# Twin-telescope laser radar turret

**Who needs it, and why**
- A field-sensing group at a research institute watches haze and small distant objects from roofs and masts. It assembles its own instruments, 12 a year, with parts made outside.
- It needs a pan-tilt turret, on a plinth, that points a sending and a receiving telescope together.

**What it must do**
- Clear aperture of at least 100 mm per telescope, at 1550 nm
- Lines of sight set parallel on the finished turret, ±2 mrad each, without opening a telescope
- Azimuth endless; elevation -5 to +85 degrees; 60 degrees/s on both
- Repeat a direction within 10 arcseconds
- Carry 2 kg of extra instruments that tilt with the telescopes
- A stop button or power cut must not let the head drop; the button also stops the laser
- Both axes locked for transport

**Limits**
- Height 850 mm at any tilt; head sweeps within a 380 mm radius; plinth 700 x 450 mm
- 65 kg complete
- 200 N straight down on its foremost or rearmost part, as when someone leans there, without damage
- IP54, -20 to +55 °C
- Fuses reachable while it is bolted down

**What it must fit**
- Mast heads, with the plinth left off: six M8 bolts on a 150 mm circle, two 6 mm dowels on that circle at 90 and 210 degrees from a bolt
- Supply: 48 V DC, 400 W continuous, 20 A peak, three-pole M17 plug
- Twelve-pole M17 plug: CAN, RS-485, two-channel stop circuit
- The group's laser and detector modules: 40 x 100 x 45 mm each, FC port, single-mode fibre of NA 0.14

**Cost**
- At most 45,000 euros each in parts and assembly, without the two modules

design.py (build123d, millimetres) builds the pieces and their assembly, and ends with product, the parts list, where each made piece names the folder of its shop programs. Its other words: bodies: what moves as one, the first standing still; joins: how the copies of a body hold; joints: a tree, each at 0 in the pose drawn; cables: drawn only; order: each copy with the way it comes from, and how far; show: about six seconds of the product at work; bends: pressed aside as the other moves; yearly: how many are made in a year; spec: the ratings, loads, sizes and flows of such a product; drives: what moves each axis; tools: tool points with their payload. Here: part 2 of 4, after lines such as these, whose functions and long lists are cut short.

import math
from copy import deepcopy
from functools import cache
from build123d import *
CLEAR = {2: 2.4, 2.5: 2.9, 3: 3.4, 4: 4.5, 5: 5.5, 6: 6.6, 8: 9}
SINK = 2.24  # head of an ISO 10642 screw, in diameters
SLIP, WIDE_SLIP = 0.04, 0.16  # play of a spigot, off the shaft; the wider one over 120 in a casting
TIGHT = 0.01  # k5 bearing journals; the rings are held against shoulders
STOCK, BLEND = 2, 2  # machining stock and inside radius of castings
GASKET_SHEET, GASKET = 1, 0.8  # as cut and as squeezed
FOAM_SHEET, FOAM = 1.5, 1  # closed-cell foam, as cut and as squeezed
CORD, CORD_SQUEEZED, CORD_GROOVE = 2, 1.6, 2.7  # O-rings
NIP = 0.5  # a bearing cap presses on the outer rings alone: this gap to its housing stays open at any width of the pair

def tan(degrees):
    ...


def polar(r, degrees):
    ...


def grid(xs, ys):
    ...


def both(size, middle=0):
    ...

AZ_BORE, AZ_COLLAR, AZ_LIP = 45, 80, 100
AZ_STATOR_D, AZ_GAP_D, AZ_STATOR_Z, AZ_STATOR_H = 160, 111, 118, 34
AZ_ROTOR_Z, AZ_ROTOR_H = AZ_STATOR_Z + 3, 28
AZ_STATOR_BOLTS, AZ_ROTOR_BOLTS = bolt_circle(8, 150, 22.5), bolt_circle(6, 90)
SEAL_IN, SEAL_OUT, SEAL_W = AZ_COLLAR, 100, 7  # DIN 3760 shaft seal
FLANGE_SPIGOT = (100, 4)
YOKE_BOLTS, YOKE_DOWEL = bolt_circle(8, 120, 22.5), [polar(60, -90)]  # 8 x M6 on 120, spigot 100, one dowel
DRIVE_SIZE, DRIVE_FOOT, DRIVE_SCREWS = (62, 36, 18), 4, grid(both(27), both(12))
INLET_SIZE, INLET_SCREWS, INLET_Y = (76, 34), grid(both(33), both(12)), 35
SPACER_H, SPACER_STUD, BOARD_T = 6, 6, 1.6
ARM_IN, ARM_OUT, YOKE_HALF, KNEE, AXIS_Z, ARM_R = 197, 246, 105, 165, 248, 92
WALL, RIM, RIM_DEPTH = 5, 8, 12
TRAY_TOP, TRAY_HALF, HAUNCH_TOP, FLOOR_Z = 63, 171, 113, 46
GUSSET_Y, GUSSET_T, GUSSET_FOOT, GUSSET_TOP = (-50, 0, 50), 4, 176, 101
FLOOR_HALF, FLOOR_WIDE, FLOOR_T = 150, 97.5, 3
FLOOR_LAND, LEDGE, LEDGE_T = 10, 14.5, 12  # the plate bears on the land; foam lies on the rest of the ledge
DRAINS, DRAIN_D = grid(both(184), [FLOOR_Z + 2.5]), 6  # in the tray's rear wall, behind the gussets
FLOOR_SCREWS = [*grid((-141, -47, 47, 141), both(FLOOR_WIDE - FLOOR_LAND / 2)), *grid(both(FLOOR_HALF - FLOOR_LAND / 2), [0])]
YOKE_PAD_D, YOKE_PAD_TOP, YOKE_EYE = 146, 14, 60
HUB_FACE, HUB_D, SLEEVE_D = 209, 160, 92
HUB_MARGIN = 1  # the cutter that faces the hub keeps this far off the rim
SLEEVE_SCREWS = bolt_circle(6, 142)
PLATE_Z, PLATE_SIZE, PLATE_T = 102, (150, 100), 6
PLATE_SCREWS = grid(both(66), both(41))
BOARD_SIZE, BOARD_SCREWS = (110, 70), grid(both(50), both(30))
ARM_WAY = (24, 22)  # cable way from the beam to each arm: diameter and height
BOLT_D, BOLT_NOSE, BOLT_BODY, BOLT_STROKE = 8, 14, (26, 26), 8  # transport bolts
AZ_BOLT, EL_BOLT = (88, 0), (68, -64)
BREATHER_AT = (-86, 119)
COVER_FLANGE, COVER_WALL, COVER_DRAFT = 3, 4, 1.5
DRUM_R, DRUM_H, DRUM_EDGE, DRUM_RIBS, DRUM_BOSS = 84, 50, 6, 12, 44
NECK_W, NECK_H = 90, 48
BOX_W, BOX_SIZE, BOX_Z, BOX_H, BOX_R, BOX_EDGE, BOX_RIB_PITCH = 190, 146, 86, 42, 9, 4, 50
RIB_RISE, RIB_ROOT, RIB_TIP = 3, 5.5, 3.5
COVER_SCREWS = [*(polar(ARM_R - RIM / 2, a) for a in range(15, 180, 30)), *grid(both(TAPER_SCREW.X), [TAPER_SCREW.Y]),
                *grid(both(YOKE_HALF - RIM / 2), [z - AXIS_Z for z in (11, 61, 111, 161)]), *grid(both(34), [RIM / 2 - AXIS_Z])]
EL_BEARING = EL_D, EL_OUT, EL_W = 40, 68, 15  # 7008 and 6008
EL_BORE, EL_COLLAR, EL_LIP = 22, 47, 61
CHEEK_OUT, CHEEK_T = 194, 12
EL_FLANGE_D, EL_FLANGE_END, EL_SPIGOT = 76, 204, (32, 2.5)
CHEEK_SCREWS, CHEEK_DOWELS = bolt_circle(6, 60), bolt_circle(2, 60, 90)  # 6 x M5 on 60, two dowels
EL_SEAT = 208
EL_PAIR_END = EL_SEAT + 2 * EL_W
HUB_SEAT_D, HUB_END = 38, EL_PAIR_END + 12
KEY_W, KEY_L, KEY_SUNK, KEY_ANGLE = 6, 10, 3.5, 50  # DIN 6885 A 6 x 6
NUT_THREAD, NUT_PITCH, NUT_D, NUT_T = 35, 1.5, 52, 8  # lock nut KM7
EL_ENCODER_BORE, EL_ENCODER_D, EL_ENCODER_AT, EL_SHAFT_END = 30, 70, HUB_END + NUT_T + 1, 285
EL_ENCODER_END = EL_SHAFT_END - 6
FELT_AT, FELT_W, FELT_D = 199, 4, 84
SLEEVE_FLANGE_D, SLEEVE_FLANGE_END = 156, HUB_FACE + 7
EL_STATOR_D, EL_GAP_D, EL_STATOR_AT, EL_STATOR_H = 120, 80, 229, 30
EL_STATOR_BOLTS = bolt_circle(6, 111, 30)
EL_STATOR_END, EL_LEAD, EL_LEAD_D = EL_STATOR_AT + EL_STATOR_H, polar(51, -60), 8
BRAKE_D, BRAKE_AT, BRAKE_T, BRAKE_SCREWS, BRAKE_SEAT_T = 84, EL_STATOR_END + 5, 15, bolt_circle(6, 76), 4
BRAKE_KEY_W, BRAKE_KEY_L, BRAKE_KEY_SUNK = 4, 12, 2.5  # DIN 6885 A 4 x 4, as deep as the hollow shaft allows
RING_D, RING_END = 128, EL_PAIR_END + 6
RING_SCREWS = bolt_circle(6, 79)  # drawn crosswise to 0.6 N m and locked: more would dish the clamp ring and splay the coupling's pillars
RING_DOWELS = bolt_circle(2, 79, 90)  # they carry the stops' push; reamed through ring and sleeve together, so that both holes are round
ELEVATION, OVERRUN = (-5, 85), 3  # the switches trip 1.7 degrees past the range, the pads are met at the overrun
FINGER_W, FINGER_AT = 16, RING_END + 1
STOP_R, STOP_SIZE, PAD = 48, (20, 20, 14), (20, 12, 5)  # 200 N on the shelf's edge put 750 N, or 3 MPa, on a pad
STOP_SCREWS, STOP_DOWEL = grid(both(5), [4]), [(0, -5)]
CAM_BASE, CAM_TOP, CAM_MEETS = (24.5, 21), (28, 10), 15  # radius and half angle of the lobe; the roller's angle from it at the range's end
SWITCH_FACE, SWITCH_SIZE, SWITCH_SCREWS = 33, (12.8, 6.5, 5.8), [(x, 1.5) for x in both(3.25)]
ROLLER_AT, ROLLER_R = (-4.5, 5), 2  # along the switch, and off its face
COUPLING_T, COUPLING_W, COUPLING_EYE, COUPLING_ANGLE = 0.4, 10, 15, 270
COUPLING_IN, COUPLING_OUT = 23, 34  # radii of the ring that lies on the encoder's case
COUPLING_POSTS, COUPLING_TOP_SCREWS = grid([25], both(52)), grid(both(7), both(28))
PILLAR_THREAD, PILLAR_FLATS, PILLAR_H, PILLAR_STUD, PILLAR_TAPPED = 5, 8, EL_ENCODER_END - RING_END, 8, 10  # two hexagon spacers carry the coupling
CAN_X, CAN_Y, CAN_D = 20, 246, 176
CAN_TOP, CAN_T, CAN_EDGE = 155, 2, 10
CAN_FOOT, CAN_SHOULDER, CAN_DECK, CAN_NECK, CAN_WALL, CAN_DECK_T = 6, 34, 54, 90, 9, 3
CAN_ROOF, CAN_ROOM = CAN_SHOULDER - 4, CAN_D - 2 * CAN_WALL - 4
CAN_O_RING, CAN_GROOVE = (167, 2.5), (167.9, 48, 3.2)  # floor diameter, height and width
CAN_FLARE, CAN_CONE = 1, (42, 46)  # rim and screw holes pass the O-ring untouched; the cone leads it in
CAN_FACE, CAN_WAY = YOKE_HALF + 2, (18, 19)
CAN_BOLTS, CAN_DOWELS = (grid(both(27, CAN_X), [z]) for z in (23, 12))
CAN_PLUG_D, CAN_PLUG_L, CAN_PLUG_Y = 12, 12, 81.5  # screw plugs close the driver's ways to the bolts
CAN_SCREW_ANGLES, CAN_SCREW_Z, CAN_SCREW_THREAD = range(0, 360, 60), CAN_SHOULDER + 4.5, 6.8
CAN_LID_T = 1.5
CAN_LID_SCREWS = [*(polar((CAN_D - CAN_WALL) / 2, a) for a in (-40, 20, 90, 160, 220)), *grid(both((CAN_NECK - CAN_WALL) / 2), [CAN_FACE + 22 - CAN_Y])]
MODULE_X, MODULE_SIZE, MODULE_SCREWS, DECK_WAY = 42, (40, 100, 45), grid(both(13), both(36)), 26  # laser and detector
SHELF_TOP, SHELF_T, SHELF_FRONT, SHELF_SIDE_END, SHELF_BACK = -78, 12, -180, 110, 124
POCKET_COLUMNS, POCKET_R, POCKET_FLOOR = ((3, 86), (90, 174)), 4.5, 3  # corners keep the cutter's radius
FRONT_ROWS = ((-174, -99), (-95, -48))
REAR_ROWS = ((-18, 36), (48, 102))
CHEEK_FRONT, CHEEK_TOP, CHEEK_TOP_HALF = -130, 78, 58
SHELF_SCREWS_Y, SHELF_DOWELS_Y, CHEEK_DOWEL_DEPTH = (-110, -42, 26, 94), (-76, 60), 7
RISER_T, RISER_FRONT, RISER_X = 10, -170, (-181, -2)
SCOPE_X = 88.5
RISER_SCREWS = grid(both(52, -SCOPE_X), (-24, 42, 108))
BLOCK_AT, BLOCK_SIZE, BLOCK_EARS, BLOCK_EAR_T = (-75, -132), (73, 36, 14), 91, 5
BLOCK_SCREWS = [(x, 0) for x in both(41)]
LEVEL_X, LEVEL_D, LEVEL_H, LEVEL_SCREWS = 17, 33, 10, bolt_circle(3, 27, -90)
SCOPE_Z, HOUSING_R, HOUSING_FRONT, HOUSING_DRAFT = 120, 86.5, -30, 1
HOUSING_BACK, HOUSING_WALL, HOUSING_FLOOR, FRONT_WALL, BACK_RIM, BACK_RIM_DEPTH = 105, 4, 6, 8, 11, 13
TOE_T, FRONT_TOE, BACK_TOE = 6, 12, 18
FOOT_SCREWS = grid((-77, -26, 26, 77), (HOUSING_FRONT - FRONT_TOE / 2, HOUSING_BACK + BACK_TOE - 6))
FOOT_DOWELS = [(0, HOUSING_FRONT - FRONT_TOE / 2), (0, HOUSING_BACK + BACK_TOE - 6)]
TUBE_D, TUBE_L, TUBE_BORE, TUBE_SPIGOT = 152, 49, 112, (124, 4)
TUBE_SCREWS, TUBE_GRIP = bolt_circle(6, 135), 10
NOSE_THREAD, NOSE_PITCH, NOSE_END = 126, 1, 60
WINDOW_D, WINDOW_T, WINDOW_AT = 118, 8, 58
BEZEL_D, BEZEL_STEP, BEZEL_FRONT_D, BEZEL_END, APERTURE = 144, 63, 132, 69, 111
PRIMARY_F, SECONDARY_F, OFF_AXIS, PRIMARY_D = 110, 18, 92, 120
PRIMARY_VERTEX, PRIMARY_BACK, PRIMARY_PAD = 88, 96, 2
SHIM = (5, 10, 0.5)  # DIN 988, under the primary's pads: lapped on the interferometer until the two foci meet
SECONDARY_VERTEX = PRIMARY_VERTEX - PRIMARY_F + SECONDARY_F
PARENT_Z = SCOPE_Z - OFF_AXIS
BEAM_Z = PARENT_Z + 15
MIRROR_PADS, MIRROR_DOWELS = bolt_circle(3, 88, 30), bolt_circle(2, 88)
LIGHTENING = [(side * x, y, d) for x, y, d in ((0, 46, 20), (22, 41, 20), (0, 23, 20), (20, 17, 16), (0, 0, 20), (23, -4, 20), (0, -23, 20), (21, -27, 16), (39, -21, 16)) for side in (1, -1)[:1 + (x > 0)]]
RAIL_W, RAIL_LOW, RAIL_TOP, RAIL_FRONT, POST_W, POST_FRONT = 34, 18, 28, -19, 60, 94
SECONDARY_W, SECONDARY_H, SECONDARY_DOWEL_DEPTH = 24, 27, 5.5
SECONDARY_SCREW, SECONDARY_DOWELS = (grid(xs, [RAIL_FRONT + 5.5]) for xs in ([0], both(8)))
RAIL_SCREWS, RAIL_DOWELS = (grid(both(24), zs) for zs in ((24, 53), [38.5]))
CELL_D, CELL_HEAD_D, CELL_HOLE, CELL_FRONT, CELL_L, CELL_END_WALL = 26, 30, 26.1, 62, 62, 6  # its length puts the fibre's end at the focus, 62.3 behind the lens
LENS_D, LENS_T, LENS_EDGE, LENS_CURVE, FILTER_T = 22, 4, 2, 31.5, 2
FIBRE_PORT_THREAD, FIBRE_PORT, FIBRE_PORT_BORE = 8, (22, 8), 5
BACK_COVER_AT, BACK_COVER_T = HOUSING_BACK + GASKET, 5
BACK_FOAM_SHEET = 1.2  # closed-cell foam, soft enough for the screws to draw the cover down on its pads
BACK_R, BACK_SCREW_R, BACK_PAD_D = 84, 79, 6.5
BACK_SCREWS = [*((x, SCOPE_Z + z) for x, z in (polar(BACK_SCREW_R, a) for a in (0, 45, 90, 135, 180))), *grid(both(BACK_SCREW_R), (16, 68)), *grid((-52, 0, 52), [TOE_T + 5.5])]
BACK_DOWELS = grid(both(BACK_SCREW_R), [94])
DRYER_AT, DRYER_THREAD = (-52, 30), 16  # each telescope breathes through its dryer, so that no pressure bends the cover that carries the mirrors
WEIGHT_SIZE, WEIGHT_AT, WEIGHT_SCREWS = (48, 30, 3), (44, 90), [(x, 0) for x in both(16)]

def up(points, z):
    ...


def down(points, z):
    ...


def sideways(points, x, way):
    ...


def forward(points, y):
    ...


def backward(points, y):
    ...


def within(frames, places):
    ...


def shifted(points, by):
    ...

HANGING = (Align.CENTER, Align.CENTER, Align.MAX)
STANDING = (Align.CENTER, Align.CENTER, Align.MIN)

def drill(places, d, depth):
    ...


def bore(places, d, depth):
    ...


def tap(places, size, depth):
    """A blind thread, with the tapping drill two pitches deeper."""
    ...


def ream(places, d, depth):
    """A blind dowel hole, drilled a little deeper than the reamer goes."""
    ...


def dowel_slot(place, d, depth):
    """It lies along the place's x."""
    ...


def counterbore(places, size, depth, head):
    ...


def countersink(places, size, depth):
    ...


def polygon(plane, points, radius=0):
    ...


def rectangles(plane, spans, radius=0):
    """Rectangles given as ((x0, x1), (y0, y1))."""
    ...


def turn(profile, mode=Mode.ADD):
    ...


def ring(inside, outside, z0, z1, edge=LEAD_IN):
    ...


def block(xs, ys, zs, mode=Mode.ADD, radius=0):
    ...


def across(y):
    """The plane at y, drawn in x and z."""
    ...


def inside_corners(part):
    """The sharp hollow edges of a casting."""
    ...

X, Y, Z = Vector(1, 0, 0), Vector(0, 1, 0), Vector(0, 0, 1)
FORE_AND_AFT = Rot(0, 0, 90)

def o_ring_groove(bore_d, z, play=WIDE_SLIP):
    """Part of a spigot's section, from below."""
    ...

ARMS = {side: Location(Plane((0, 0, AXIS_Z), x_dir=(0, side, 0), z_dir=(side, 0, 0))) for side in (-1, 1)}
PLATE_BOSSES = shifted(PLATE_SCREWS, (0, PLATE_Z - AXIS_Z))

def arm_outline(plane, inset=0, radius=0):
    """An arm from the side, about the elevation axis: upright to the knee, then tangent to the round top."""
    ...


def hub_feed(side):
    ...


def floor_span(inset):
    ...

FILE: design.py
@cache
def yoke_casting():
    inner, face = YOKE_HALF - WALL, ARM_OUT + STOCK
    gap = [(-TRAY_HALF, TRAY_TOP), (TRAY_HALF, TRAY_TOP), (ARM_IN, HAUNCH_TOP), (ARM_IN, 400), (-ARM_IN, 400), (-ARM_IN, HAUNCH_TOP)]
    with BuildPart() as casting:
        extrude(arm_outline(Plane(ARMS[1])), face, both=True)
        extrude(polygon(Plane.XZ, gap), YOKE_HALF, both=True, mode=Mode.SUBTRACT)
        block(both(ARM_IN), both(inner), (FLOOR_Z, HAUNCH_TOP), Mode.SUBTRACT)
        extrude(rectangles(Plane.YZ, [(both(inner), (WALL, FLOOR_Z - LEDGE_T))], 4), ARM_IN, both=True, mode=Mode.SUBTRACT)
        block(*floor_span(LEDGE), (WALL, FLOOR_Z), Mode.SUBTRACT, 8)
        for side in (-1, 1):
            block((side * (FLOOR_HALF + 6), side * ARM_IN), both(FLOOR_WIDE - LEDGE), (WALL, FLOOR_Z - WALL), Mode.SUBTRACT)
            arm = Plane(ARMS[side])
            extrude(arm_outline(arm.offset(ARM_IN + WALL), WALL, 5), ARM_OUT - RIM_DEPTH - ARM_IN - WALL, mode=Mode.SUBTRACT)
            extrude(arm_outline(arm.offset(ARM_OUT - RIM_DEPTH), RIM, 5), RIM_DEPTH + STOCK, mode=Mode.SUBTRACT)
            with BuildSketch(arm.offset(ARM_IN + WALL)):
                Circle(HUB_D / 2)
                Polygon(*hub_feed(side), align=None)
                with Locations(*PLATE_BOSSES):
                    Circle(7)
                if side > 0:
                    with Locations(EL_BOLT):
                        Circle(BOLT_BODY[0] / 2 + 2)
            extrude(amount=HUB_FACE + STOCK - ARM_IN - WALL)
            drill([ARMS[side] * Pos(0, 0, face)], SLEEVE_D - 2 * STOCK, face - ARM_IN)
            for y in GUSSET_Y:
                extrude(polygon(across(y), [(side * GUSSET_FOOT, FLOOR_Z), (side * ARM_IN, FLOOR_Z), (side * ARM_IN, GUSSET_TOP)]), GUSSET_T / 2, both=True)
        with BuildSketch(Plane.XY.offset(WALL)):
            Circle(YOKE_PAD_D / 2)
            with Locations(AZ_BOLT):
                Circle(BOLT_BODY[0] / 2 + 4)
        extrude(amount=YOKE_PAD_TOP + STOCK - WALL)
        block(both(CAN_NECK / 2, CAN_X), (inner - 5, YOKE_HALF), (2, FLOOR_Z - 8))
        fillet(inside_corners(casting.part), BLEND)
        extrude(rectangles(across(YOKE_HALF), [(both(CAN_NECK / 2 + 4, CAN_X), (1, FLOOR_Z - 6))], 6), CAN_FACE + STOCK - YOKE_HALF, dir=Y, taper=45)
    return casting.part


def make_yoke():
    inner = YOKE_HALF - WALL
    with BuildPart() as yoke:
        add(yoke_casting())
        for side in (-1, 1):
            arm = ARMS[side]
            extrude(arm_outline(Plane(arm).offset(ARM_OUT), -1), STOCK, mode=Mode.SUBTRACT)
            extrude(arm_outline(Plane(arm).offset(HUB_FACE), RIM + HUB_MARGIN, 5), STOCK, mode=Mode.SUBTRACT)
            bore([arm * Pos(0, 0, HUB_FACE)], SLEEVE_D, HUB_FACE - ARM_IN)
            tap(within([arm], up(SLEEVE_SCREWS, HUB_FACE)), 5, 8.2)
            tap(within([arm], up(PLATE_BOSSES, HUB_FACE)), 4, 7.5)
            tap(within([arm], up(COVER_SCREWS, ARM_OUT)), 3, 7.5)
            drill(sideways([(0, ARM_WAY[1])], side * (ARM_IN + WALL), side), ARM_WAY[0], WALL)
        drill([ARMS[1] * Pos(*EL_BOLT, HUB_FACE)], BOLT_NOSE, HUB_FACE - ARM_IN)
        drill(sideways([BREATHER_AT], ARM_IN + WALL, 1), 5, WALL)
        block(*floor_span(0), (FLOOR_Z - FLOOR_T, FLOOR_Z), Mode.SUBTRACT, 7)
        block(*floor_span(FLOOR_LAND), (FLOOR_Z - FLOOR_T - FOAM, FLOOR_Z), Mode.SUBTRACT, 8)
        tap(up(FLOOR_SCREWS, FLOOR_Z - FLOOR_T), 3, 5.8)
        drill(backward(DRAINS, YOKE_HALF), DRAIN_D, WALL + BLEND + 1)
        block(both(110), both(FLOOR_WIDE - LEDGE), (YOKE_PAD_TOP, YOKE_PAD_TOP + STOCK), Mode.SUBTRACT)
        bore(down([(0, 0)], 0), FLANGE_SPIGOT[0], FLANGE_SPIGOT[1] + 0.5)
        drill(down([(0, 0)], 0), YOKE_EYE, YOKE_PAD_TOP)
        drill(down(YOKE_BOLTS, 0), CLEAR[6], YOKE_PAD_TOP)
        drill(down(YOKE_DOWEL, 0), 6, YOKE_PAD_TOP)
        drill(down([AZ_BOLT], 0), BOLT_NOSE, YOKE_PAD_TOP)
        block(both(CAN_NECK, CAN_X), (CAN_FACE, CAN_FACE + STOCK), (0, FLOOR_Z), Mode.SUBTRACT)
        drill(backward(CAN_BOLTS, CAN_FACE), 6, CAN_FACE - inner + 5)
        ream(backward(CAN_DOWELS, CAN_FACE), 4, 8)
        drill(backward([(CAN_X, CAN_WAY[1])], CAN_FACE), CAN_WAY[0], CAN_FACE - inner + 5)
    return yoke.part


def make_floor_plate():
    """Closes the beam's cable room, flush with the floor of the tray."""
    with BuildPart() as plate:
        block(*floor_span(0.3), (-FLOOR_T, 0), radius=7)
        countersink(up(FLOOR_SCREWS, 0), 3, FLOOR_T)
    return plate.part


def make_floor_gasket():
    with BuildPart() as gasket:
        block(*floor_span(FLOOR_LAND + 0.3), (0, FOAM_SHEET), radius=8)
        block(*floor_span(LEDGE), (0, FOAM_SHEET), Mode.SUBTRACT, 8)
    return gasket.part


def cover_drum(inset, low):
    lean, r, top, edge = tan(COVER_DRAFT), DRUM_R - inset, DRUM_H - inset, DRUM_EDGE - inset / 2
    turn([(0, low), (2 * (r - low * lean), low), (2 * (r - (top - edge) * lean), top - edge), (2 * (r - top * lean - edge), top), (0, top)])


def cover_box(w, ys, high, inset, low):
    top, edge = high - inset, BOX_EDGE - inset / 2
    steps = [(z, inset + z * tan(COVER_DRAFT) + cut) for z, cut in ((low, 0), (top - edge, 0), (top, edge))]
    loft([rectangles(Plane.XY.offset(z), [(both(w / 2 - k), (ys[0] + k, ys[1] - k))], BOX_R + 3 - k) for z, k in steps], ruled=True)


COVER_BOX = (BOX_W, both(BOX_SIZE / 2, BOX_Z - AXIS_Z), BOX_H)
COVER_NECK = (NECK_W, (BOX_Z - AXIS_Z + BOX_RIB_PITCH - 1, -DRUM_R / 2), NECK_H)


def cover_room():
    with BuildPart() as room:
        cover_drum(COVER_WALL, -STOCK)
        for sizes in (COVER_NECK, COVER_BOX):
            cover_box(*sizes, COVER_WALL, -STOCK)
    return room.part


def cover_rib(plane, half, high, edge, start):
    """A rib that climbs a wall and runs over the crown; it thins toward the top, for draft."""
    half, high, lean = half + RIB_RISE, high + RIB_RISE, tan(COVER_DRAFT)
    with BuildPart() as rib:
        extrude(polygon(plane, [(start, 1), (half - lean, 1), (half - (high - edge) * lean, high - edge), (half - high * lean - edge, high), (start, high)]), RIB_ROOT, both=True)
        end = Plane(plane.origin, x_dir=plane.z_dir, z_dir=-plane.x_dir)
        extrude(polygon(end, [(-RIB_ROOT / 2, 0), (RIB_ROOT / 2, 0), (RIB_TIP / 2, high), (-RIB_TIP / 2, high)]), 2 * half, both=True, mode=Mode.INTERSECT)
    return rib.part


@cache
def side_cover_casting():
    drum_rib = cover_rib(Plane.XZ, DRUM_R, DRUM_H, DRUM_EDGE + 1, DRUM_BOSS / 2 - 4)
    box_rib = cover_rib(Plane.XZ, BOX_W / 2, BOX_H, BOX_EDGE + 1, 0)
    with BuildPart() as drum:
        cover_drum(0, 0)
        with PolarLocations(0, DRUM_RIBS):
            add(drum_rib)
        with Locations((0, 0, DRUM_H)):
            Cone(DRUM_BOSS / 2 + 1, DRUM_BOSS / 2, RIB_RISE, align=STANDING)
        split(bisect_by=Plane.XY.offset(2))
        fillet(inside_corners(drum.part), BLEND)
    with BuildPart() as casting:
        cover_box(*COVER_BOX, 0, 0)
        with Locations(*[Pos(0, BOX_Z - AXIS_Z + k * BOX_RIB_PITCH) * Rot(0, 0, a) for k in (-1, 0, 1) for a in (0, 180)]):
            add(box_rib)
        split(bisect_by=Plane.XY.offset(2))
        fillet(inside_corners(casting.part), BLEND)
        add(drum.part)
        cover_box(*COVER_NECK, 0, 2)
        fillet(casting.edges(Select.NEW).filter_by(lambda edge: (edge % 0.5).cross(Z).length < 0.1 and abs((edge @ 0.5).Y - COVER_BOX[1][1]) < 2), BLEND)
        extrude(arm_outline(Plane.XY.offset(-STOCK)), COVER_FLANGE + STOCK)
        fillet(casting.edges(Select.NEW), BLEND / 2)
        add(cover_room(), mode=Mode.SUBTRACT)
    return casting.part


def make_side_cover():
    with BuildPart() as cover:
        add(side_cover_casting())
        split(bisect_by=Plane.XY)
        drill(up(COVER_SCREWS, COVER_FLANGE), CLEAR[3], COVER_FLANGE)
    return cover.part


def make_side_gasket():
    with BuildPart() as gasket:
        extrude(arm_outline(Plane.XY), GASKET_SHEET)
        extrude(arm_outline(Plane.XY, RIM, 5), GASKET_SHEET, mode=Mode.SUBTRACT)
        drill(up(COVER_SCREWS, GASKET_SHEET), CLEAR[3], GASKET_SHEET)
    return gasket.part


def make_board_plate():
    """Carrier in each arm; it takes the signal board on spacers, or a servo drive, whose heat it leads into the yoke"""
    with BuildPart() as plate:
        block(both(PLATE_SIZE[0] / 2), both(PLATE_SIZE[1] / 2), (0, PLATE_T), radius=6)
        drill(up(PLATE_SCREWS, PLATE_T), CLEAR[4], PLATE_T)
        drill(up([*BOARD_SCREWS, *DRIVE_SCREWS], PLATE_T), 3, PLATE_T)
    return plate.part


def bare_board(size, screws):
    with BuildPart() as board:
        block(both(size[0] / 2), both(size[1] / 2), (0, BOARD_T))
        drill(up(screws, BOARD_T), 3.2, BOARD_T)
    return board.part


def make_signal_board():
    return bare_board(BOARD_SIZE, BOARD_SCREWS)


def make_inlet_board():
    return bare_board(INLET_SIZE, INLET_SCREWS)


# ================================================================ elevation cartridges
def sleeve_nose(float_):
    """The end that enters the arm: labyrinth gap and felt groove round the shaft's flange, then the bearing's lip."""
    gap = EL_FLANGE_D + 1
    return [(EL_OUT, EL_SEAT - float_), (EL_LIP, EL_SEAT - float_), (EL_LIP, EL_FLANGE_END + 1), (gap, EL_FLANGE_END + 1), (gap, FELT_AT + FELT_W, 0), (FELT_D, FELT_AT + FELT_W),
            (FELT_D, FELT_AT), (gap, FELT_AT, 0), (gap, ARM_IN), (SLEEVE_D - SLIP, ARM_IN), (SLEEVE_D - SLIP, HUB_FACE), (SLEEVE_FLANGE_D, HUB_FACE), (SLEEVE_FLANGE_D, SLEEVE_FLANGE_END)]


ENCODER_SLEEVE = [*sleeve_nose(0), (SLEEVE_D - 2, SLEEVE_FLANGE_END), (SLEEVE_D - 2, EL_PAIR_END - NIP), (EL_OUT, EL_PAIR_END - NIP)]
MOTOR_SLEEVE = [*sleeve_nose(1), (EL_STATOR_D + 8, SLEEVE_FLANGE_END), (EL_STATOR_D + 8, EL_STATOR_AT + 16), (EL_STATOR_D, EL_STATOR_AT + 16), (EL_STATOR_D, EL_STATOR_AT),
                (EL_STATOR_D - 18, EL_STATOR_AT), (EL_STATOR_D - 18, EL_SEAT + EL_W + 1), (EL_OUT, EL_SEAT + EL_W + 1)]
CLAMP_RING = [(NUT_D, EL_PAIR_END + 1), (EL_LIP, EL_PAIR_END + 1), (EL_LIP, EL_PAIR_END, 0.3), (RING_D, EL_PAIR_END), (RING_D, RING_END), (NUT_D, RING_END)]
THREAD_RELIEF = (HUB_END - 0.5, HUB_END + 2.5)
ELEVATION_SHAFT = [(EL_BORE, CHEEK_OUT - EL_SPIGOT[1], 1), (EL_SPIGOT[0] - SLIP, CHEEK_OUT - EL_SPIGOT[1]), (EL_SPIGOT[0] - SLIP, CHEEK_OUT), (EL_FLANGE_D, CHEEK_OUT, 1), (EL_FLANGE_D, EL_FLANGE_END),
                   (EL_COLLAR, EL_FLANGE_END), (EL_COLLAR, EL_SEAT), (EL_D + TIGHT, EL_SEAT), (EL_D + TIGHT, EL_PAIR_END - 0.5), (HUB_SEAT_D - SLIP, EL_PAIR_END - 0.5), (HUB_SEAT_D - SLIP, THREAD_RELIEF[0], 0),
                   (NUT_THREAD - 2.4, THREAD_RELIEF[0]), (NUT_THREAD - 2.4, THREAD_RELIEF[1]), (NUT_THREAD, THREAD_RELIEF[1], 0), (NUT_THREAD, EL_ENCODER_AT, 1),
                   (EL_ENCODER_BORE - SLIP, EL_ENCODER_AT), (EL_ENCODER_BORE - SLIP, EL_SHAFT_END), (EL_BORE, EL_SHAFT_END, 1)]
ROTOR_SPACER = ring(EL_D + 0.1, EL_COLLAR, EL_SEAT + EL_W, EL_PAIR_END)
KEY_PLACE = Rot(0, 0, KEY_ANGLE) * Pos(HUB_SEAT_D / 2 - KEY_SUNK, 0, (EL_PAIR_END + HUB_END) / 2 - 0.5) * Rot(0, 90, 0)
KEYWAY_TOP = HUB_SEAT_D / 2 + 2.8
BRAKE_KEY_PLACE = Rot(0, 0, KEY_ANGLE) * Pos(EL_ENCODER_BORE / 2 - BRAKE_KEY_SUNK, 0, BRAKE_AT + BRAKE_T / 2) * Rot(0, 90, 0)
BRAKE_SEAT = [(NUT_D + 4, EL_STATOR_END), (EL_STATOR_D, EL_STATOR_END), (EL_STATOR_D, EL_STATOR_END - 5), (EL_STATOR_D + 6, EL_STATOR_END - 5), (EL_STATOR_D + 6, EL_STATOR_END + BRAKE_SEAT_T),
              (BRAKE_D + 6, EL_STATOR_END + BRAKE_SEAT_T), (BRAKE_D + 6, BRAKE_AT + 2), (BRAKE_D, BRAKE_AT + 2), (BRAKE_D, BRAKE_AT), (NUT_D + 4, BRAKE_AT)]
STOP_SEATS = [Rot(0, 0, KEY_ANGLE + end + way * OVERRUN) * Pos(STOP_R, way * (FINGER_W / 2 + PAD[2] + STOP_SIZE[1] / 2), RING_END) * Rot(0, 0, 90 - 90 * way) for end, way in zip(ELEVATION, (-1, 1))]
STOP_PADS = within(STOP_SEATS, forward([(0, STOP_SIZE[2] / 2)], -STOP_SIZE[1] / 2))
PADDLE_TOP = FINGER_AT + PAD[1]
SWITCHES = [Rot(0, 0, KEY_ANGLE + 180 + end + way * CAM_MEETS) * Pos(SWITCH_FACE + SWITCH_SIZE[1] / 2, way * ROLLER_AT[0], RING_END) * Rot(0, 0, -90) for end, way in zip(ELEVATION, (-1, 1))]
COUPLING = Rot(0, 0, COUPLING_ANGLE)


def make_encoder_sleeve():
    with BuildPart() as sleeve:
        turn(ENCODER_SLEEVE)
        drill(up(SLEEVE_SCREWS, SLEEVE_FLANGE_END), CLEAR[5], SLEEVE_FLANGE_END - HUB_FACE)
        tap(up(RING_SCREWS, EL_PAIR_END), 4, 11)
        ream(up(RING_DOWELS, EL_PAIR_END - NIP), 4, 10)
    return sleeve.part


def make_motor_sleeve():
    with BuildPart() as sleeve:
        turn(MOTOR_SLEEVE)
        drill(up(SLEEVE_SCREWS, SLEEVE_FLANGE_END), CLEAR[5], SLEEVE_FLANGE_END - HUB_FACE)
        tap(up(EL_STATOR_BOLTS, EL_STATOR_AT), 3, 7)
    return sleeve.part


def make_brake_seat():
    """Centred on the stator and held by its bolts; the brake stands in its rim."""
    with BuildPart() as seat:
        turn(BRAKE_SEAT)
        drill(up(EL_STATOR_BOLTS, EL_STATOR_END + BRAKE_SEAT_T), CLEAR[3], BRAKE_SEAT_T)
        drill(up([EL_LEAD], EL_STATOR_END + BRAKE_SEAT_T), EL_LEAD_D, BRAKE_SEAT_T)
        drill(up(BRAKE_SCREWS, BRAKE_AT), 3, BRAKE_AT - EL_STATOR_END)
    return seat.part


def make_clamp_ring():
    """Clamps the outer rings of the pair, and carries the stops, the limit switches and the encoder's coupling."""
    thick = RING_END - EL_PAIR_END
    with BuildPart() as clamp:
        turn(CLAMP_RING)
        countersink(up(RING_SCREWS, RING_END), 4, thick)
        drill(up(RING_DOWELS, RING_END), 4, thick)
        drill(within(STOP_SEATS, up([*STOP_SCREWS, *STOP_DOWEL], 0)), 4, thick)
        drill(within([COUPLING], up(COUPLING_POSTS, RING_END)), PILLAR_THREAD, thick)
        drill(within(SWITCHES, up(SWITCH_SCREWS, 0)), 2, thick)
    return clamp.part


def make_stator_coupling():
    """A ring on the encoder's case, with two like arms to the pillars: stiff round the axis, soft along it, and not turned by the shaft's run-out."""
    top, (reach, half) = EL_ENCODER_END + COUPLING_T, COUPLING_POSTS[-1]
    with BuildPart() as coupling:
        with BuildSketch(Plane.XY.offset(EL_ENCODER_END)):
            Circle(COUPLING_OUT)
            SlotCenterToCenter(2 * half, COUPLING_W, rotation=90)
            with Locations(*grid([0], both(half))):
                Rectangle(reach, COUPLING_W, align=(Align.MIN, Align.CENTER))
            with Locations(*COUPLING_POSTS):
                Circle(COUPLING_EYE / 2)
            Circle(COUPLING_IN, mode=Mode.SUBTRACT)
        extrude(amount=COUPLING_T)
        drill(up(COUPLING_TOP_SCREWS, top), CLEAR[3], COUPLING_T)
        drill(up(COUPLING_POSTS, top), CLEAR[PILLAR_THREAD], COUPLING_T)
    return coupling.part


def make_elevation_shaft():
    with BuildPart() as shaft:
        turn(ELEVATION_SHAFT)
        drill(down(CHEEK_SCREWS, CHEEK_OUT), 5, EL_FLANGE_END - CHEEK_OUT)
        ream(down(CHEEK_DOWELS, CHEEK_OUT), 4, 6)
        for place, length, width in ((KEY_PLACE, KEY_L, KEY_W), (BRAKE_KEY_PLACE, BRAKE_KEY_L, BRAKE_KEY_W)):
            with BuildSketch(Plane(place)):
                SlotOverall(length, width)
            extrude(amount=width, mode=Mode.SUBTRACT)
    return shaft.part


def make_rotor_spacer():
    with BuildPart() as spacer:
        turn(ROTOR_SPACER)
    return spacer.part


def make_contact_arm():
    """Keyed to the encoder's shaft. Its lobe lifts a switch's roller by 2 at most, however far its finger crushes a pad."""
    with BuildPart() as arm:
        with BuildSketch(Plane.XY.offset(FINGER_AT)) as plan:
            Circle(CAM_BASE[0])
            Rectangle(STOP_R + PAD[0] / 2, FINGER_W, align=(Align.MIN, Align.CENTER))
            Polygon((0, 0), *(polar(r, 180 + way * angle) for (r, angle), way in ((CAM_BASE, -1), (CAM_TOP, -1), (CAM_TOP, 1), (CAM_BASE, 1))), align=None)
            fillet([v for v in plan.vertices() if abs(math.hypot(v.X, v.Y) - CAM_BASE[0]) < 0.01], 4.5)
        extrude(amount=HUB_END - FINGER_AT)
        block(both(PAD[0] / 2, STOP_R), both(FINGER_W / 2), (HUB_END, PADDLE_TOP))
        turn(ring(0, 2 * CAM_BASE[0], EL_PAIR_END, FINGER_AT, 0))
        bore(down([(0, 0)], EL_PAIR_END), HUB_SEAT_D, HUB_END - EL_PAIR_END)
        block((0, KEYWAY_TOP), both(KEY_W / 2), (EL_PAIR_END, HUB_END), Mode.SUBTRACT)
    return arm.part


def make_stop_seat():
    with BuildPart() as seat:
        Box(*STOP_SIZE, align=STANDING)
        drill(up(STOP_SCREWS, STOP_SIZE[2]), CLEAR[4], STOP_SIZE[2])
        drill(up(STOP_DOWEL, STOP_SIZE[2]), 4, STOP_SIZE[2])
    return seat.part


def make_stop_pad():
    with BuildPart() as pad:
        Box(*PAD, align=STANDING)
    return pad.part


# ================================================================ canister; about its own axis
CAN_SCREWS = [Rot(0, 0, a) * Pos(CAN_D / 2 + CAN_FLARE, 0, CAN_SCREW_Z) * Rot(0, 90, 0) for a in CAN_SCREW_ANGLES]
CAN_SPIGOT, CAN_STEP = CAN_D - 2 * CAN_T - 0.4, CAN_CONE[0] - 0.5
CAN_PLUGS = backward(shifted(CAN_BOLTS, (-CAN_X, 0)), CAN_PLUG_Y)
MODULE_HOLES = [p for x in both(MODULE_X) for p in shifted(MODULE_SCREWS, (x, 0))]


def can_plan(z, inset=0):
    with BuildSketch(Plane.XY.offset(z)) as plan:
        Circle(CAN_D / 2 - inset)
        Rectangle(CAN_NECK - 2 * inset, CAN_Y - CAN_FACE - inset, align=(Align.CENTER, Align.MAX))
        fillet(plan.vertices().group_by(Axis.Y)[-1], 9)
        if inset:
            fillet(plan.vertices().group_by(Axis.Y)[0], 4.5)
    return plan.sketch


CAN_DOWEL_HOLE, CAN_SLOT = forward(shifted(CAN_DOWELS, (-CAN_X, 0)), CAN_FACE - CAN_Y)

def make_canister_foot():
    wall_in = CAN_FACE + CAN_WALL - CAN_Y
    with BuildPart() as foot:
        extrude(can_plan(CAN_FOOT), CAN_SHOULDER - CAN_FOOT)
        turn([(0, CAN_SHOULDER), (CAN_SPIGOT + 2 * CAN_FLARE, CAN_SHOULDER, 0), (CAN_SPIGOT + 2 * CAN_FLARE, CAN_STEP, 0), (CAN_SPIGOT, CAN_STEP), (CAN_SPIGOT, CAN_DECK), (0, CAN_DECK)])
        extrude(can_plan(CAN_FOOT, CAN_WALL), CAN_ROOF - CAN_FOOT, mode=Mode.SUBTRACT)
        drill(down([(0, 0)], CAN_FOOT), CAN_ROOM, CAN_DECK - CAN_DECK_T - CAN_FOOT)
        turn(ring(CAN_GROOVE[0], CAN_D, CAN_GROOVE[1], CAN_GROOVE[1] + CAN_GROOVE[2], 0), Mode.SUBTRACT)
        drill(up([(0, 0)], CAN_DECK), DECK_WAY, CAN_DECK_T)
        drill(up(MODULE_HOLES, CAN_DECK), CLEAR[3], CAN_DECK_T)
        tap(down(CAN_LID_SCREWS, CAN_FOOT), 3, 7.5)
        drill(backward(shifted(CAN_BOLTS, (-CAN_X, 0)), wall_in), CLEAR[6], CAN_WALL)
        drill([CAN_DOWEL_HOLE], 4, CAN_WALL)
        dowel_slot(CAN_SLOT, 4, CAN_WALL)
        drill(within(CAN_PLUGS, [Pos(0, 0, CAN_WALL)]), CAN_PLUG_D, CAN_WALL + CAN_PLUG_L + 2)
        drill(backward([(0, CAN_WAY[1])], wall_in), CAN_WAY[0], CAN_WALL)
        tap(CAN_SCREWS, 3, CAN_SCREW_THREAD)
    return foot.part


def make_canister():
    with BuildPart() as can:
        for inset, mode in ((0, Mode.ADD), (CAN_T, Mode.SUBTRACT)):
            with BuildSketch(Plane.XZ) as half:
                r = CAN_D / 2 - inset
                Polygon((0, CAN_SHOULDER), (r + CAN_FLARE, CAN_SHOULDER), (r + CAN_FLARE, CAN_CONE[0]), (r, CAN_CONE[1]), (r, CAN_TOP - inset), (0, CAN_TOP - inset), align=None)
                fillet(half.vertices().sort_by_distance((CAN_D, CAN_TOP))[0], CAN_EDGE - inset)
            revolve(axis=Axis.Z, mode=mode)
        drill(CAN_SCREWS, CLEAR[3], 2 * CAN_T)
    return can.part


def make_canister_lid():
    with BuildPart() as lid:
        extrude(can_plan(0), CAN_LID_T)
        drill(up(CAN_LID_SCREWS, CAN_LID_T), CLEAR[3], CAN_LID_T)
    return lid.part


def make_lid_gasket():
    with BuildPart() as gasket:
        extrude(can_plan(0), FOAM_SHEET)
        extrude(can_plan(0, CAN_WALL), FOAM_SHEET, mode=Mode.SUBTRACT)
        drill(up(CAN_LID_SCREWS, FOAM_SHEET), CLEAR[3], FOAM_SHEET)
    return gasket.part


# ================================================================ cradle
CHEEK_X = CHEEK_OUT - CHEEK_T / 2
SHELF_LOW, RISER_TOP = SHELF_TOP - SHELF_T, SHELF_TOP + RISER_T
SHELF_SCREWS, SHELF_DOWELS = grid(both(CHEEK_X), SHELF_SCREWS_Y), grid(both(CHEEK_X), SHELF_DOWELS_Y)
CHEEK_SLOTS = {side: down(grid([side * CHEEK_X], SHELF_DOWELS_Y), SHELF_TOP)[1] * FORE_AND_AFT for side in (-1, 1)}
SHAFT_SLOTS = {side: sideways(CHEEK_DOWELS, side * CHEEK_OUT, side)[1] for side in (-1, 1)}
RISER_SLOT = up(shifted(FOOT_DOWELS, (-SCOPE_X, 0)), RISER_TOP)[1] * FORE_AND_AFT


def make_shelf():
    columns = [(side * a, side * b) for side in (-1, 1) for a, b in POCKET_COLUMNS]
    with BuildPart() as shelf:
        with BuildSketch(Plane.XY.offset(SHELF_LOW)) as plan:
            side = [(CHEEK_OUT, SHELF_FRONT), (CHEEK_OUT, SHELF_SIDE_END), (CHEEK_OUT - 18, SHELF_SIDE_END), (CHEEK_OUT - 18, SHELF_BACK)]
            Polygon(*side, *[(-x, y) for x, y in reversed(side)], align=None)
            fillet([v for v in plan.vertices().group_by(Axis.Y)[1] if abs(v.X) < CHEEK_OUT - 1], 8.5)
        extrude(amount=SHELF_T)
        extrude(rectangles(Plane.XY.offset(SHELF_TOP), grid(POCKET_COLUMNS, FRONT_ROWS), POCKET_R), POCKET_FLOOR - SHELF_T, mode=Mode.SUBTRACT)
        extrude(rectangles(Plane.XY.offset(SHELF_TOP), grid(columns, REAR_ROWS), POCKET_R), -SHELF_T, mode=Mode.SUBTRACT)  # windows lighten the tail
        counterbore(down(SHELF_SCREWS, SHELF_LOW), 4, SHELF_T, 4.5)
        drill(up([*shifted(FOOT_SCREWS, (SCOPE_X, 0)), *RISER_SCREWS], SHELF_TOP), 4, SHELF_T)
        ream(up([*SHELF_DOWELS, *(p for x in both(SCOPE_X) for p in shifted(FOOT_DOWELS, (x, 0)))], SHELF_TOP), 3, 6)
    return shelf.part


def make_riser():
    """Lifts the transmitting telescope and carries the level block."""
    (inner, middle), (outer_from, outer) = POCKET_COLUMNS
    columns, rim = [(-middle, -inner - 4), (-outer, -outer_from)], RISER_FRONT + 5
    beside = [((-outer, BLOCK_AT[0] - BLOCK_EARS / 2 - 3), (rim, FRONT_ROWS[0][1])), ((BLOCK_AT[0] + BLOCK_EARS / 2 + 3, -inner - 4), (rim, FRONT_ROWS[0][1]))]
    with BuildPart() as riser:
        block((RISER_X[0], RISER_X[1]), (RISER_FRONT, SHELF_SIDE_END), (SHELF_TOP, RISER_TOP))
        block((18 - CHEEK_OUT, RISER_X[1]), (RISER_FRONT, SHELF_BACK), (SHELF_TOP, RISER_TOP))
        fillet(riser.edges().filter_by(Axis.Z).sort_by_distance((18 - CHEEK_OUT, SHELF_SIDE_END, RISER_TOP))[0], 4.5)
        extrude(rectangles(Plane.XY.offset(RISER_TOP), [*beside, *grid(columns, FRONT_ROWS[1:])], POCKET_R), POCKET_FLOOR - RISER_T, mode=Mode.SUBTRACT)
        extrude(rectangles(Plane.XY.offset(RISER_TOP), grid(columns, REAR_ROWS), POCKET_R), -RISER_T, mode=Mode.SUBTRACT)
        counterbore(up(RISER_SCREWS, RISER_TOP), 4, RISER_T, 4.5)
        drill(up(shifted(FOOT_SCREWS, (-SCOPE_X, 0)), RISER_TOP), 4, RISER_T)
        drill(up(shifted(FOOT_DOWELS[:1], (-SCOPE_X, 0)), RISER_TOP), 3, RISER_T)
        dowel_slot(RISER_SLOT, 3, RISER_T)
        drill(up(shifted(BLOCK_SCREWS, BLOCK_AT), RISER_TOP), 4, RISER_T)
    return riser.part


def cheek(side):
    outer, inner = side * CHEEK_OUT, side * (CHEEK_OUT - CHEEK_T)
    with BuildPart() as plate:
        extrude(polygon(Plane.YZ.offset(inner), [(CHEEK_FRONT, SHELF_TOP), (SHELF_SIDE_END, SHELF_TOP), (CHEEK_TOP_HALF, CHEEK_TOP), (-CHEEK_TOP_HALF, CHEEK_TOP)]), CHEEK_T, dir=X * side)
        bore(sideways([(0, 0)], outer, side), EL_SPIGOT[0], EL_SPIGOT[1] + 0.5)
        drill(sideways([(0, 0)], outer, side), EL_BORE, CHEEK_T)
        counterbore(sideways(CHEEK_SCREWS, inner, -side), 5, CHEEK_T, 5)
        drill(sideways(CHEEK_DOWELS[:1], outer, side), 4, CHEEK_T)
        dowel_slot(SHAFT_SLOTS[side], 4, CHEEK_T)
        tap(down(grid([side * CHEEK_X], SHELF_SCREWS_Y), SHELF_TOP), 4, 10)
        ream(down(grid([side * CHEEK_X], SHELF_DOWELS_Y[:1]), SHELF_TOP), 3, CHEEK_DOWEL_DEPTH)
        dowel_slot(CHEEK_SLOTS[side], 3, CHEEK_DOWEL_DEPTH)
        if side > 0:
            drill(sideways([EL_BOLT], outer, side), BOLT_D + 0.5, 7)
    return plate.part


def make_right_cheek():
    return cheek(1)


def make_left_cheek():
    return cheek(-1)


LEVEL_HOLES = [p for x in both(LEVEL_X) for p in shifted(LEVEL_SCREWS, (x, 0))]


def make_level_block():
    with BuildPart() as level_block:
        Box(*BLOCK_SIZE, align=STANDING)
        Box(BLOCK_EARS, BLOCK_SIZE[1], BLOCK_EAR_T, align=STANDING)
        drill(up(BLOCK_SCREWS, BLOCK_EAR_T), CLEAR[4], BLOCK_EAR_T)
        tap(up(LEVEL_HOLES, BLOCK_SIZE[2]), 2.5, 6)
    return level_block.part


# ================================================================ telescopes
FOOT_SLOT = down(FOOT_DOWELS, 0)[1] * FORE_AND_AFT


def arch(y, r, low, radius=0):
    with BuildSketch(across(y)) as sketch:
        with BuildLine():
            Polyline((-r, SCOPE_Z), (-r, low), (r, low), (r, SCOPE_Z))
            ThreePointArc((r, SCOPE_Z), (0, SCOPE_Z + r), (-r, SCOPE_Z))
        make_face()
        if radius:
            fillet(sketch.vertices().group_by(Axis.Y)[0], radius)
    return sketch.sketch


def housing_radius(y):
    return HOUSING_R - (y - HOUSING_FRONT) * tan(HOUSING_DRAFT)


@cache
def housing_casting():
    front, back, toe_end = HOUSING_FRONT - STOCK, HOUSING_BACK + STOCK, HOUSING_BACK + BACK_TOE
    under = lambda y: -STOCK - (toe_end - y) * tan(HOUSING_DRAFT)
    room, rim = HOUSING_FRONT + FRONT_WALL, HOUSING_BACK - BACK_RIM_DEPTH
    with BuildPart() as casting:
        loft([arch(y, housing_radius(y), under(y)) for y in (front, back)])
        for y0, y1 in ((front, HOUSING_FRONT - FRONT_TOE), (back, toe_end)):
            lean = abs(y1 - y0) * tan(HOUSING_DRAFT)
            loft([rectangles(across(y), [(both(housing_radius(y0) - k), (under(y0) + k, TOE_T + STOCK - k))]) for y, k in ((y0, 0), (y1, lean))])
        throat = [(y, housing_radius(y) - HOUSING_WALL, HOUSING_FLOOR) for y in (room, rim - 8)] + [(y, BACK_R - BACK_RIM, TOE_T + BACK_RIM) for y in (rim, back)]
        loft([arch(*section, 6) for section in throat], ruled=True, mode=Mode.SUBTRACT)
        drill(forward([(0, SCOPE_Z)], front), TUBE_SPIGOT[0] - 2 * STOCK, FRONT_WALL + STOCK)
        fillet(inside_corners(casting.part), BLEND)
    return casting.part


def make_housing():
    with BuildPart() as housing:
        add(housing_casting())
        split(bisect_by=Plane.XY)
        for y0, y1 in ((HOUSING_FRONT, HOUSING_FRONT - 2 * FRONT_TOE), (HOUSING_BACK, HOUSING_BACK + 2 * BACK_TOE)):
            block(both(2 * HOUSING_R), (y0, y1), (TOE_T, 2 * SCOPE_Z), Mode.SUBTRACT)
        bore(forward([(0, SCOPE_Z)], HOUSING_FRONT), TUBE_SPIGOT[0], FRONT_WALL)
        drill(forward(shifted(TUBE_SCREWS, (0, SCOPE_Z)), HOUSING_FRONT), 3, FRONT_WALL)
        tap(backward(BACK_SCREWS, HOUSING_BACK), 4, 8)
        drill(up(FOOT_SCREWS, TOE_T), CLEAR[4], TOE_T)
        drill(up(FOOT_DOWELS[:1], TOE_T), 3, TOE_T)
        dowel_slot(FOOT_SLOT, 3, TOE_T)
        ream(backward(BACK_DOWELS, HOUSING_BACK), 3, 6)
    return housing.part


WINDOW_SEAT = WINDOW_AT - CORD_SQUEEZED
TUBE = [(TUBE_BORE, -TUBE_SPIGOT[1]), (TUBE_SPIGOT[0] - WIDE_SLIP, -TUBE_SPIGOT[1]), (TUBE_SPIGOT[0] - WIDE_SLIP, 0), (TUBE_D, 0), (TUBE_D, TUBE_L), (NOSE_THREAD - 2, TUBE_L), (NOSE_THREAD - 2, TUBE_L + 3),
        (NOSE_THREAD, TUBE_L + 3, 0), (NOSE_THREAD, NOSE_END, 0.8), (WINDOW_D + 0.2, NOSE_END), (WINDOW_D + 0.2, WINDOW_SEAT), (TUBE_BORE, WINDOW_SEAT, 0)]
BEZEL = [(NOSE_THREAD, TUBE_L), (BEZEL_D, TUBE_L), (BEZEL_D, BEZEL_STEP), (BEZEL_FRONT_D, BEZEL_STEP), (BEZEL_FRONT_D, BEZEL_END), (APERTURE, BEZEL_END), (APERTURE, WINDOW_AT + WINDOW_T),
         (WINDOW_D + 0.6, WINDOW_AT + WINDOW_T), (WINDOW_D + 0.6, NOSE_END + 1, 0), (NOSE_THREAD + 0.6, NOSE_END + 1), (NOSE_THREAD + 0.6, NOSE_END - 2), (NOSE_THREAD, NOSE_END - 2, 0)]


def make_tube():
    with BuildPart() as tube:
        turn(TUBE)
        counterbore(up(TUBE_SCREWS, TUBE_L), 3, TUBE_L, TUBE_L - TUBE_GRIP)
    return tube.part


def make_bezel():
    with BuildPart() as bezel:
        turn(BEZEL)
    return bezel.part


def paraboloid(focus, reach, origin):
    """The solid inside a paraboloid that opens toward +z from its vertex at origin."""
    with BuildPart() as bowl:
        with BuildSketch(Plane.XZ):
            with BuildLine():
                Bezier((0, 0), (reach / 2, 0), (reach, reach ** 2 / 4 / focus))
                Polyline((reach, reach ** 2 / 4 / focus), (0, reach ** 2 / 4 / focus), (0, 0))
            make_face()
        revolve(axis=Axis.Z)
    return Pos(origin) * Rot(0, 0, -90) * bowl.part


PRIMARY_THIN = PRIMARY_BACK - PRIMARY_VERTEX


def primary_height(x, y):
    return PRIMARY_THIN + (x ** 2 + (y + OFF_AXIS) ** 2) / 4 / PRIMARY_F


def make_primary_mirror():
    """Back on z = 0, face toward +z; three pads, a dowel hole and a slot, and lightening holes"""
    with BuildPart() as mirror_:
        Cylinder(PRIMARY_D / 2, primary_height(0, PRIMARY_D / 2) + 1, align=STANDING)
        add(paraboloid(PRIMARY_F, OFF_AXIS + PRIMARY_D, (0, -OFF_AXIS, PRIMARY_THIN)), mode=Mode.SUBTRACT)
        with Locations(*up(MIRROR_PADS, 0)):
            Box(12, 12, PRIMARY_PAD, align=HANGING)
        tap(down(MIRROR_PADS, -PRIMARY_PAD), 5, 8.5)
        ream(down(MIRROR_DOWELS[:1], 0), 4, 6)
        with BuildSketch():
            with Locations(MIRROR_DOWELS[1]):
                SlotOverall(6, 4)
        extrude(amount=6, mode=Mode.SUBTRACT)
        for x, y, d in LIGHTENING:
            drill(down([(x, y)], 0), d, round(primary_height(x, y - d / 2)) - 6)
    return mirror_.part


SECONDARY_THICK = SECONDARY_VERTEX - RAIL_FRONT
SECONDARY_HOLE, SECONDARY_SLOT = forward(shifted(SECONDARY_DOWELS, (0, -RAIL_FRONT)), 0)


def make_secondary_mirror():
    """Back on z = 0, foot on y = 0, convex face toward +z"""
    with BuildPart() as mirror_:
        block(both(SECONDARY_W / 2), (0, SECONDARY_H), (0, SECONDARY_THICK + 1))
        add(Pos(0, PARENT_Z - RAIL_TOP, SECONDARY_THICK) * Rot(0, 180, 0) * paraboloid(SECONDARY_F, 2 * SECONDARY_H, (0, 0, 0)), mode=Mode.INTERSECT)
        tap(forward(shifted(SECONDARY_SCREW, (0, -RAIL_FRONT)), 0), 4, 7.5)
        ream([SECONDARY_HOLE], 3, SECONDARY_DOWEL_DEPTH)
        dowel_slot(SECONDARY_SLOT, 3, SECONDARY_DOWEL_DEPTH)
    return mirror_.part


CELL_LOCK = (0, (POST_FRONT + BACK_COVER_AT) / 2)


def make_optics_rail():
    """Dowelled to the back cover by its post, which holds the lens cell; the secondary is dowelled to its tip"""
    with BuildPart() as rail:
        block(both(RAIL_W / 2), (RAIL_FRONT, BACK_COVER_AT), (RAIL_LOW, RAIL_TOP))
        block(both(POST_W / 2), (POST_FRONT, BACK_COVER_AT), (RAIL_LOW, BEAM_Z + CELL_D / 2 + 3))
        fillet(inside_corners(rail.part).filter_by(Axis.Z), 8.5)
        bore(backward([(0, BEAM_Z)], BACK_COVER_AT), CELL_D, BACK_COVER_AT - POST_FRONT)
        drill(down([CELL_LOCK], RAIL_LOW), 3, BEAM_Z - RAIL_LOW)
        counterbore(down(SECONDARY_SCREW, RAIL_LOW), 4, RAIL_TOP - RAIL_LOW, 4.5)
        ream(up(SECONDARY_DOWELS, RAIL_TOP), 3, 5)
        tap(backward(RAIL_SCREWS, BACK_COVER_AT), 4, 8)
        ream(backward(RAIL_DOWELS, BACK_COVER_AT), 4, 7)
    return rail.part


BOSS_FACE, BACK_COVER_END = PRIMARY_BACK + PRIMARY_PAD + SHIM[2], BACK_COVER_AT + BACK_COVER_T
CELL_HEAD, LENS_SEAT = CELL_FRONT + CELL_L - BACK_COVER_END, CELL_L - FILTER_T - LENS_T - 1
CELL_GROOVE = CELL_HEAD + 1.5
LENS_CELL = [(FIBRE_PORT_THREAD, 0), (CELL_HEAD_D, 0), (CELL_HEAD_D, CELL_HEAD), (CELL_D - SLIP, CELL_HEAD), *o_ring_groove(CELL_HOLE, CELL_GROOVE, CELL_HOLE - CELL_D + SLIP), (CELL_D - SLIP, CELL_L),
             (LENS_D + 0.1, CELL_L, 0.3), (LENS_D + 0.1, LENS_SEAT), (LENS_D - 3, LENS_SEAT, 0), (LENS_D - 3, CELL_END_WALL), (FIBRE_PORT_THREAD, CELL_END_WALL, 0)]


def make_lens_cell():
    """Passes the back cover, so that the fibre port at the lens's focus is outside: its screws set focus and aim on the finished turret"""
    with BuildPart() as cell:
        turn(LENS_CELL)
    return cell.part


MIRROR_BOSSES = shifted([*MIRROR_PADS, *MIRROR_DOWELS], (0, SCOPE_Z))
BACK_SLOT, RAIL_SLOT = (backward(pair, BACK_COVER_END)[1] for pair in (BACK_DOWELS, RAIL_DOWELS))  # filled with sealant round their dowels


def make_back_cover():
    """The optical bench, dowelled to the housing. It stands on a pad at each screw, so that the gasket carries no alignment"""
    weight_screws = shifted(WEIGHT_SCREWS, WEIGHT_AT)
    with BuildPart() as cover:
        extrude(arch(BACK_COVER_AT, BACK_R, TOE_T + 0.5), BACK_COVER_T, dir=Y)
        with Locations(*forward([*MIRROR_BOSSES, *weight_screws], BACK_COVER_AT)):
            Cylinder(6, BACK_COVER_AT - BOSS_FACE, align=STANDING)
        with Locations(*forward(BACK_SCREWS, BACK_COVER_AT)):
            Cylinder(BACK_PAD_D / 2, GASKET, align=STANDING)
        drill(backward([*BACK_SCREWS, *RAIL_SCREWS], BACK_COVER_END), CLEAR[4], BACK_COVER_T + GASKET)
        drill(backward(MIRROR_BOSSES[:3], BACK_COVER_END), CLEAR[5], BACK_COVER_END - BOSS_FACE)
        ream(forward(MIRROR_BOSSES[3:], BOSS_FACE), 4, 6)
        drill(backward(RAIL_DOWELS[:1], BACK_COVER_END), 4, BACK_COVER_T)
        dowel_slot(RAIL_SLOT, 4, BACK_COVER_T)
        drill(backward(BACK_DOWELS[:1], BACK_COVER_END), 3, BACK_COVER_T)
        dowel_slot(BACK_SLOT, 3, BACK_COVER_T)
        bore(backward([(0, BEAM_Z)], BACK_COVER_END), CELL_HOLE, BACK_COVER_T)
        drill(backward([DRYER_AT], BACK_COVER_END), DRYER_THREAD, BACK_COVER_T)
        tap(backward(weight_screws, BACK_COVER_END), 4, 8.2)
    return cover.part


def make_back_gasket():
    with BuildPart() as gasket:
        extrude(arch(0, BACK_R, TOE_T + 0.5), BACK_FOAM_SHEET, dir=Y)
        extrude(arch(0, BACK_R - BACK_RIM, TOE_T + BACK_RIM, 6), BACK_FOAM_SHEET, dir=Y, mode=Mode.SUBTRACT)
        drill(forward(BACK_SCREWS, 0), BACK_PAD_D + 0.5, BACK_FOAM_SHEET)
        drill(forward(BACK_DOWELS, 0), CLEAR[3], BACK_FOAM_SHEET)
    return gasket.part


def make_counterweight():
    """Cut to the size that balances the cradle as built; its slots give the fine trim"""
    with BuildPart() as weight:
        with BuildSketch():
            RectangleRounded(*WEIGHT_SIZE[:2], 4)
            with Locations(*WEIGHT_SCREWS):
                SlotOverall(18, CLEAR[4], rotation=90, mode=Mode.SUBTRACT)
        extrude(amount=WEIGHT_SIZE[2])
    return weight.part


# ================================================================ bought parts
def hexagon(z, across_flats, amount, mode=Mode.ADD):
    with BuildSketch(Plane.XY.offset(z)) as sketch:
        RegularPolygon(across_flats / 2, 6, major_radius=False)
    extrude(sketch.sketch, amount, mode=mode)


def turned(*profiles):
    with BuildPart() as part:
        for profile in profiles:
            turn(profile)
    return part.part


CAP_HEADS = {2: (3.8, 1.5), 2.5: (4.5, 2), 3: (5.5, 2.5), 4: (7, 3), 5: (8.5, 4), 6: (10, 5), 8: (13, 6), 12: (18, 10)}  # head, key


@cache
def make_screw(standard, d, length):
    head, key = CAP_HEADS[d]
    shank = [(0, -length), (d, -length, 0.1 * d)]
    with BuildPart() as screw:
        if standard == "ISO4762":
            turn([*shank, (d, 0), (head, 0, 0), (head, d, d / 12), (0, d)])
            hexagon(d, key, -0.55 * d, Mode.SUBTRACT)
        elif standard == "ISO10642":
            turn([*shank, (d, (1 - SINK) * d / 2), (SINK * d, 0), (0, 0)])
            hexagon(0, key - 0.5, -0.4 * d, Mode.SUBTRACT)
        elif standard == "ISO4026":
            turn([*shank, (d, 0, 0), (0, 0)])
            hexagon(0, d / 2, -d / 2, Mode.SUBTRACT)
        else:
            with BuildSketch(Plane.XZ):
                with BuildLine():
                    Polyline((0.4 * d, 0.55 * d), (0, 0.55 * d), (0, -length), (d / 2, -length), (d / 2, 0), (0.95 * d, 0), (0.95 * d, 0.08 * d))
                    RadiusArc((0.95 * d, 0.08 * d), (0.4 * d, 0.55 * d), -d)
                make_face()
            revolve(axis=Axis.Z)
            hexagon(0.55 * d, key - 0.5, -0.35 * d, Mode.SUBTRACT)
    return screw.part


def make_dowel(d, length):
    return turned(ring(0, d, 0, length, 0.4))


def make_o_ring(inside, cord=CORD):
    with BuildPart() as o_ring:
        Torus((inside + cord) / 2, cord / 2)
    return o_ring.part


def ball_track(d, outside, width, gap):
    """The balls and their cage as one ring, grown by gap"""
    with Locations((0, 0, width / 2)):
        Torus((d + outside) / 4, 0.15 * (outside - d) + gap, mode=Mode.SUBTRACT if gap else Mode.ADD)


def make_inner_ring(d, outside, width):
    with BuildPart() as inner:
        turn(ring(d, d + 0.3 * (outside - d), 0, width, 0.8))
        ball_track(d, outside, width, 0.03)
    return inner.part


def make_outer_ring(d, outside, width):
    with BuildPart() as outer:
        turn(ring(outside - 0.3 * (outside - d), outside, 0, width, 0.8))
        ball_track(d, outside, width, 0)
    return outer.part


def make_lip_seal():
    return turned([(SEAL_IN - 0.4, 0, 0), (SEAL_OUT + 0.3, 0), (SEAL_OUT + 0.3, SEAL_W), (SEAL_OUT - 4, SEAL_W, 0), (SEAL_OUT - 4, 2), (SEAL_IN + 5, 2), (SEAL_IN + 3, SEAL_W - 1), (SEAL_IN - 0.4, SEAL_W - 2)])


def make_azimuth_stator():
    with BuildPart() as stator:
        turn(ring(AZ_GAP_D + 1, AZ_STATOR_D - SLIP, AZ_STATOR_Z, AZ_STATOR_Z + AZ_STATOR_H, 1))
        drill(down(AZ_STATOR_BOLTS, AZ_STATOR_Z), CLEAR[4], AZ_STATOR_H)
    return stator.part


def make_azimuth_rotor():
    with BuildPart() as rotor:
        turn(ring(AZ_COLLAR, AZ_GAP_D - 1, AZ_ROTOR_Z, AZ_ROTOR_Z + AZ_ROTOR_H))
        drill(down(AZ_ROTOR_BOLTS, AZ_ROTOR_Z), CLEAR[4], AZ_ROTOR_H)
    return rotor.part


def make_elevation_stator():
    with BuildPart() as stator:
        turn(ring(EL_GAP_D + 1, EL_STATOR_D - SLIP, EL_STATOR_AT, EL_STATOR_AT + EL_STATOR_H, 1))
        drill(down(EL_STATOR_BOLTS, EL_STATOR_AT), CLEAR[3], EL_STATOR_H)
    return stator.part
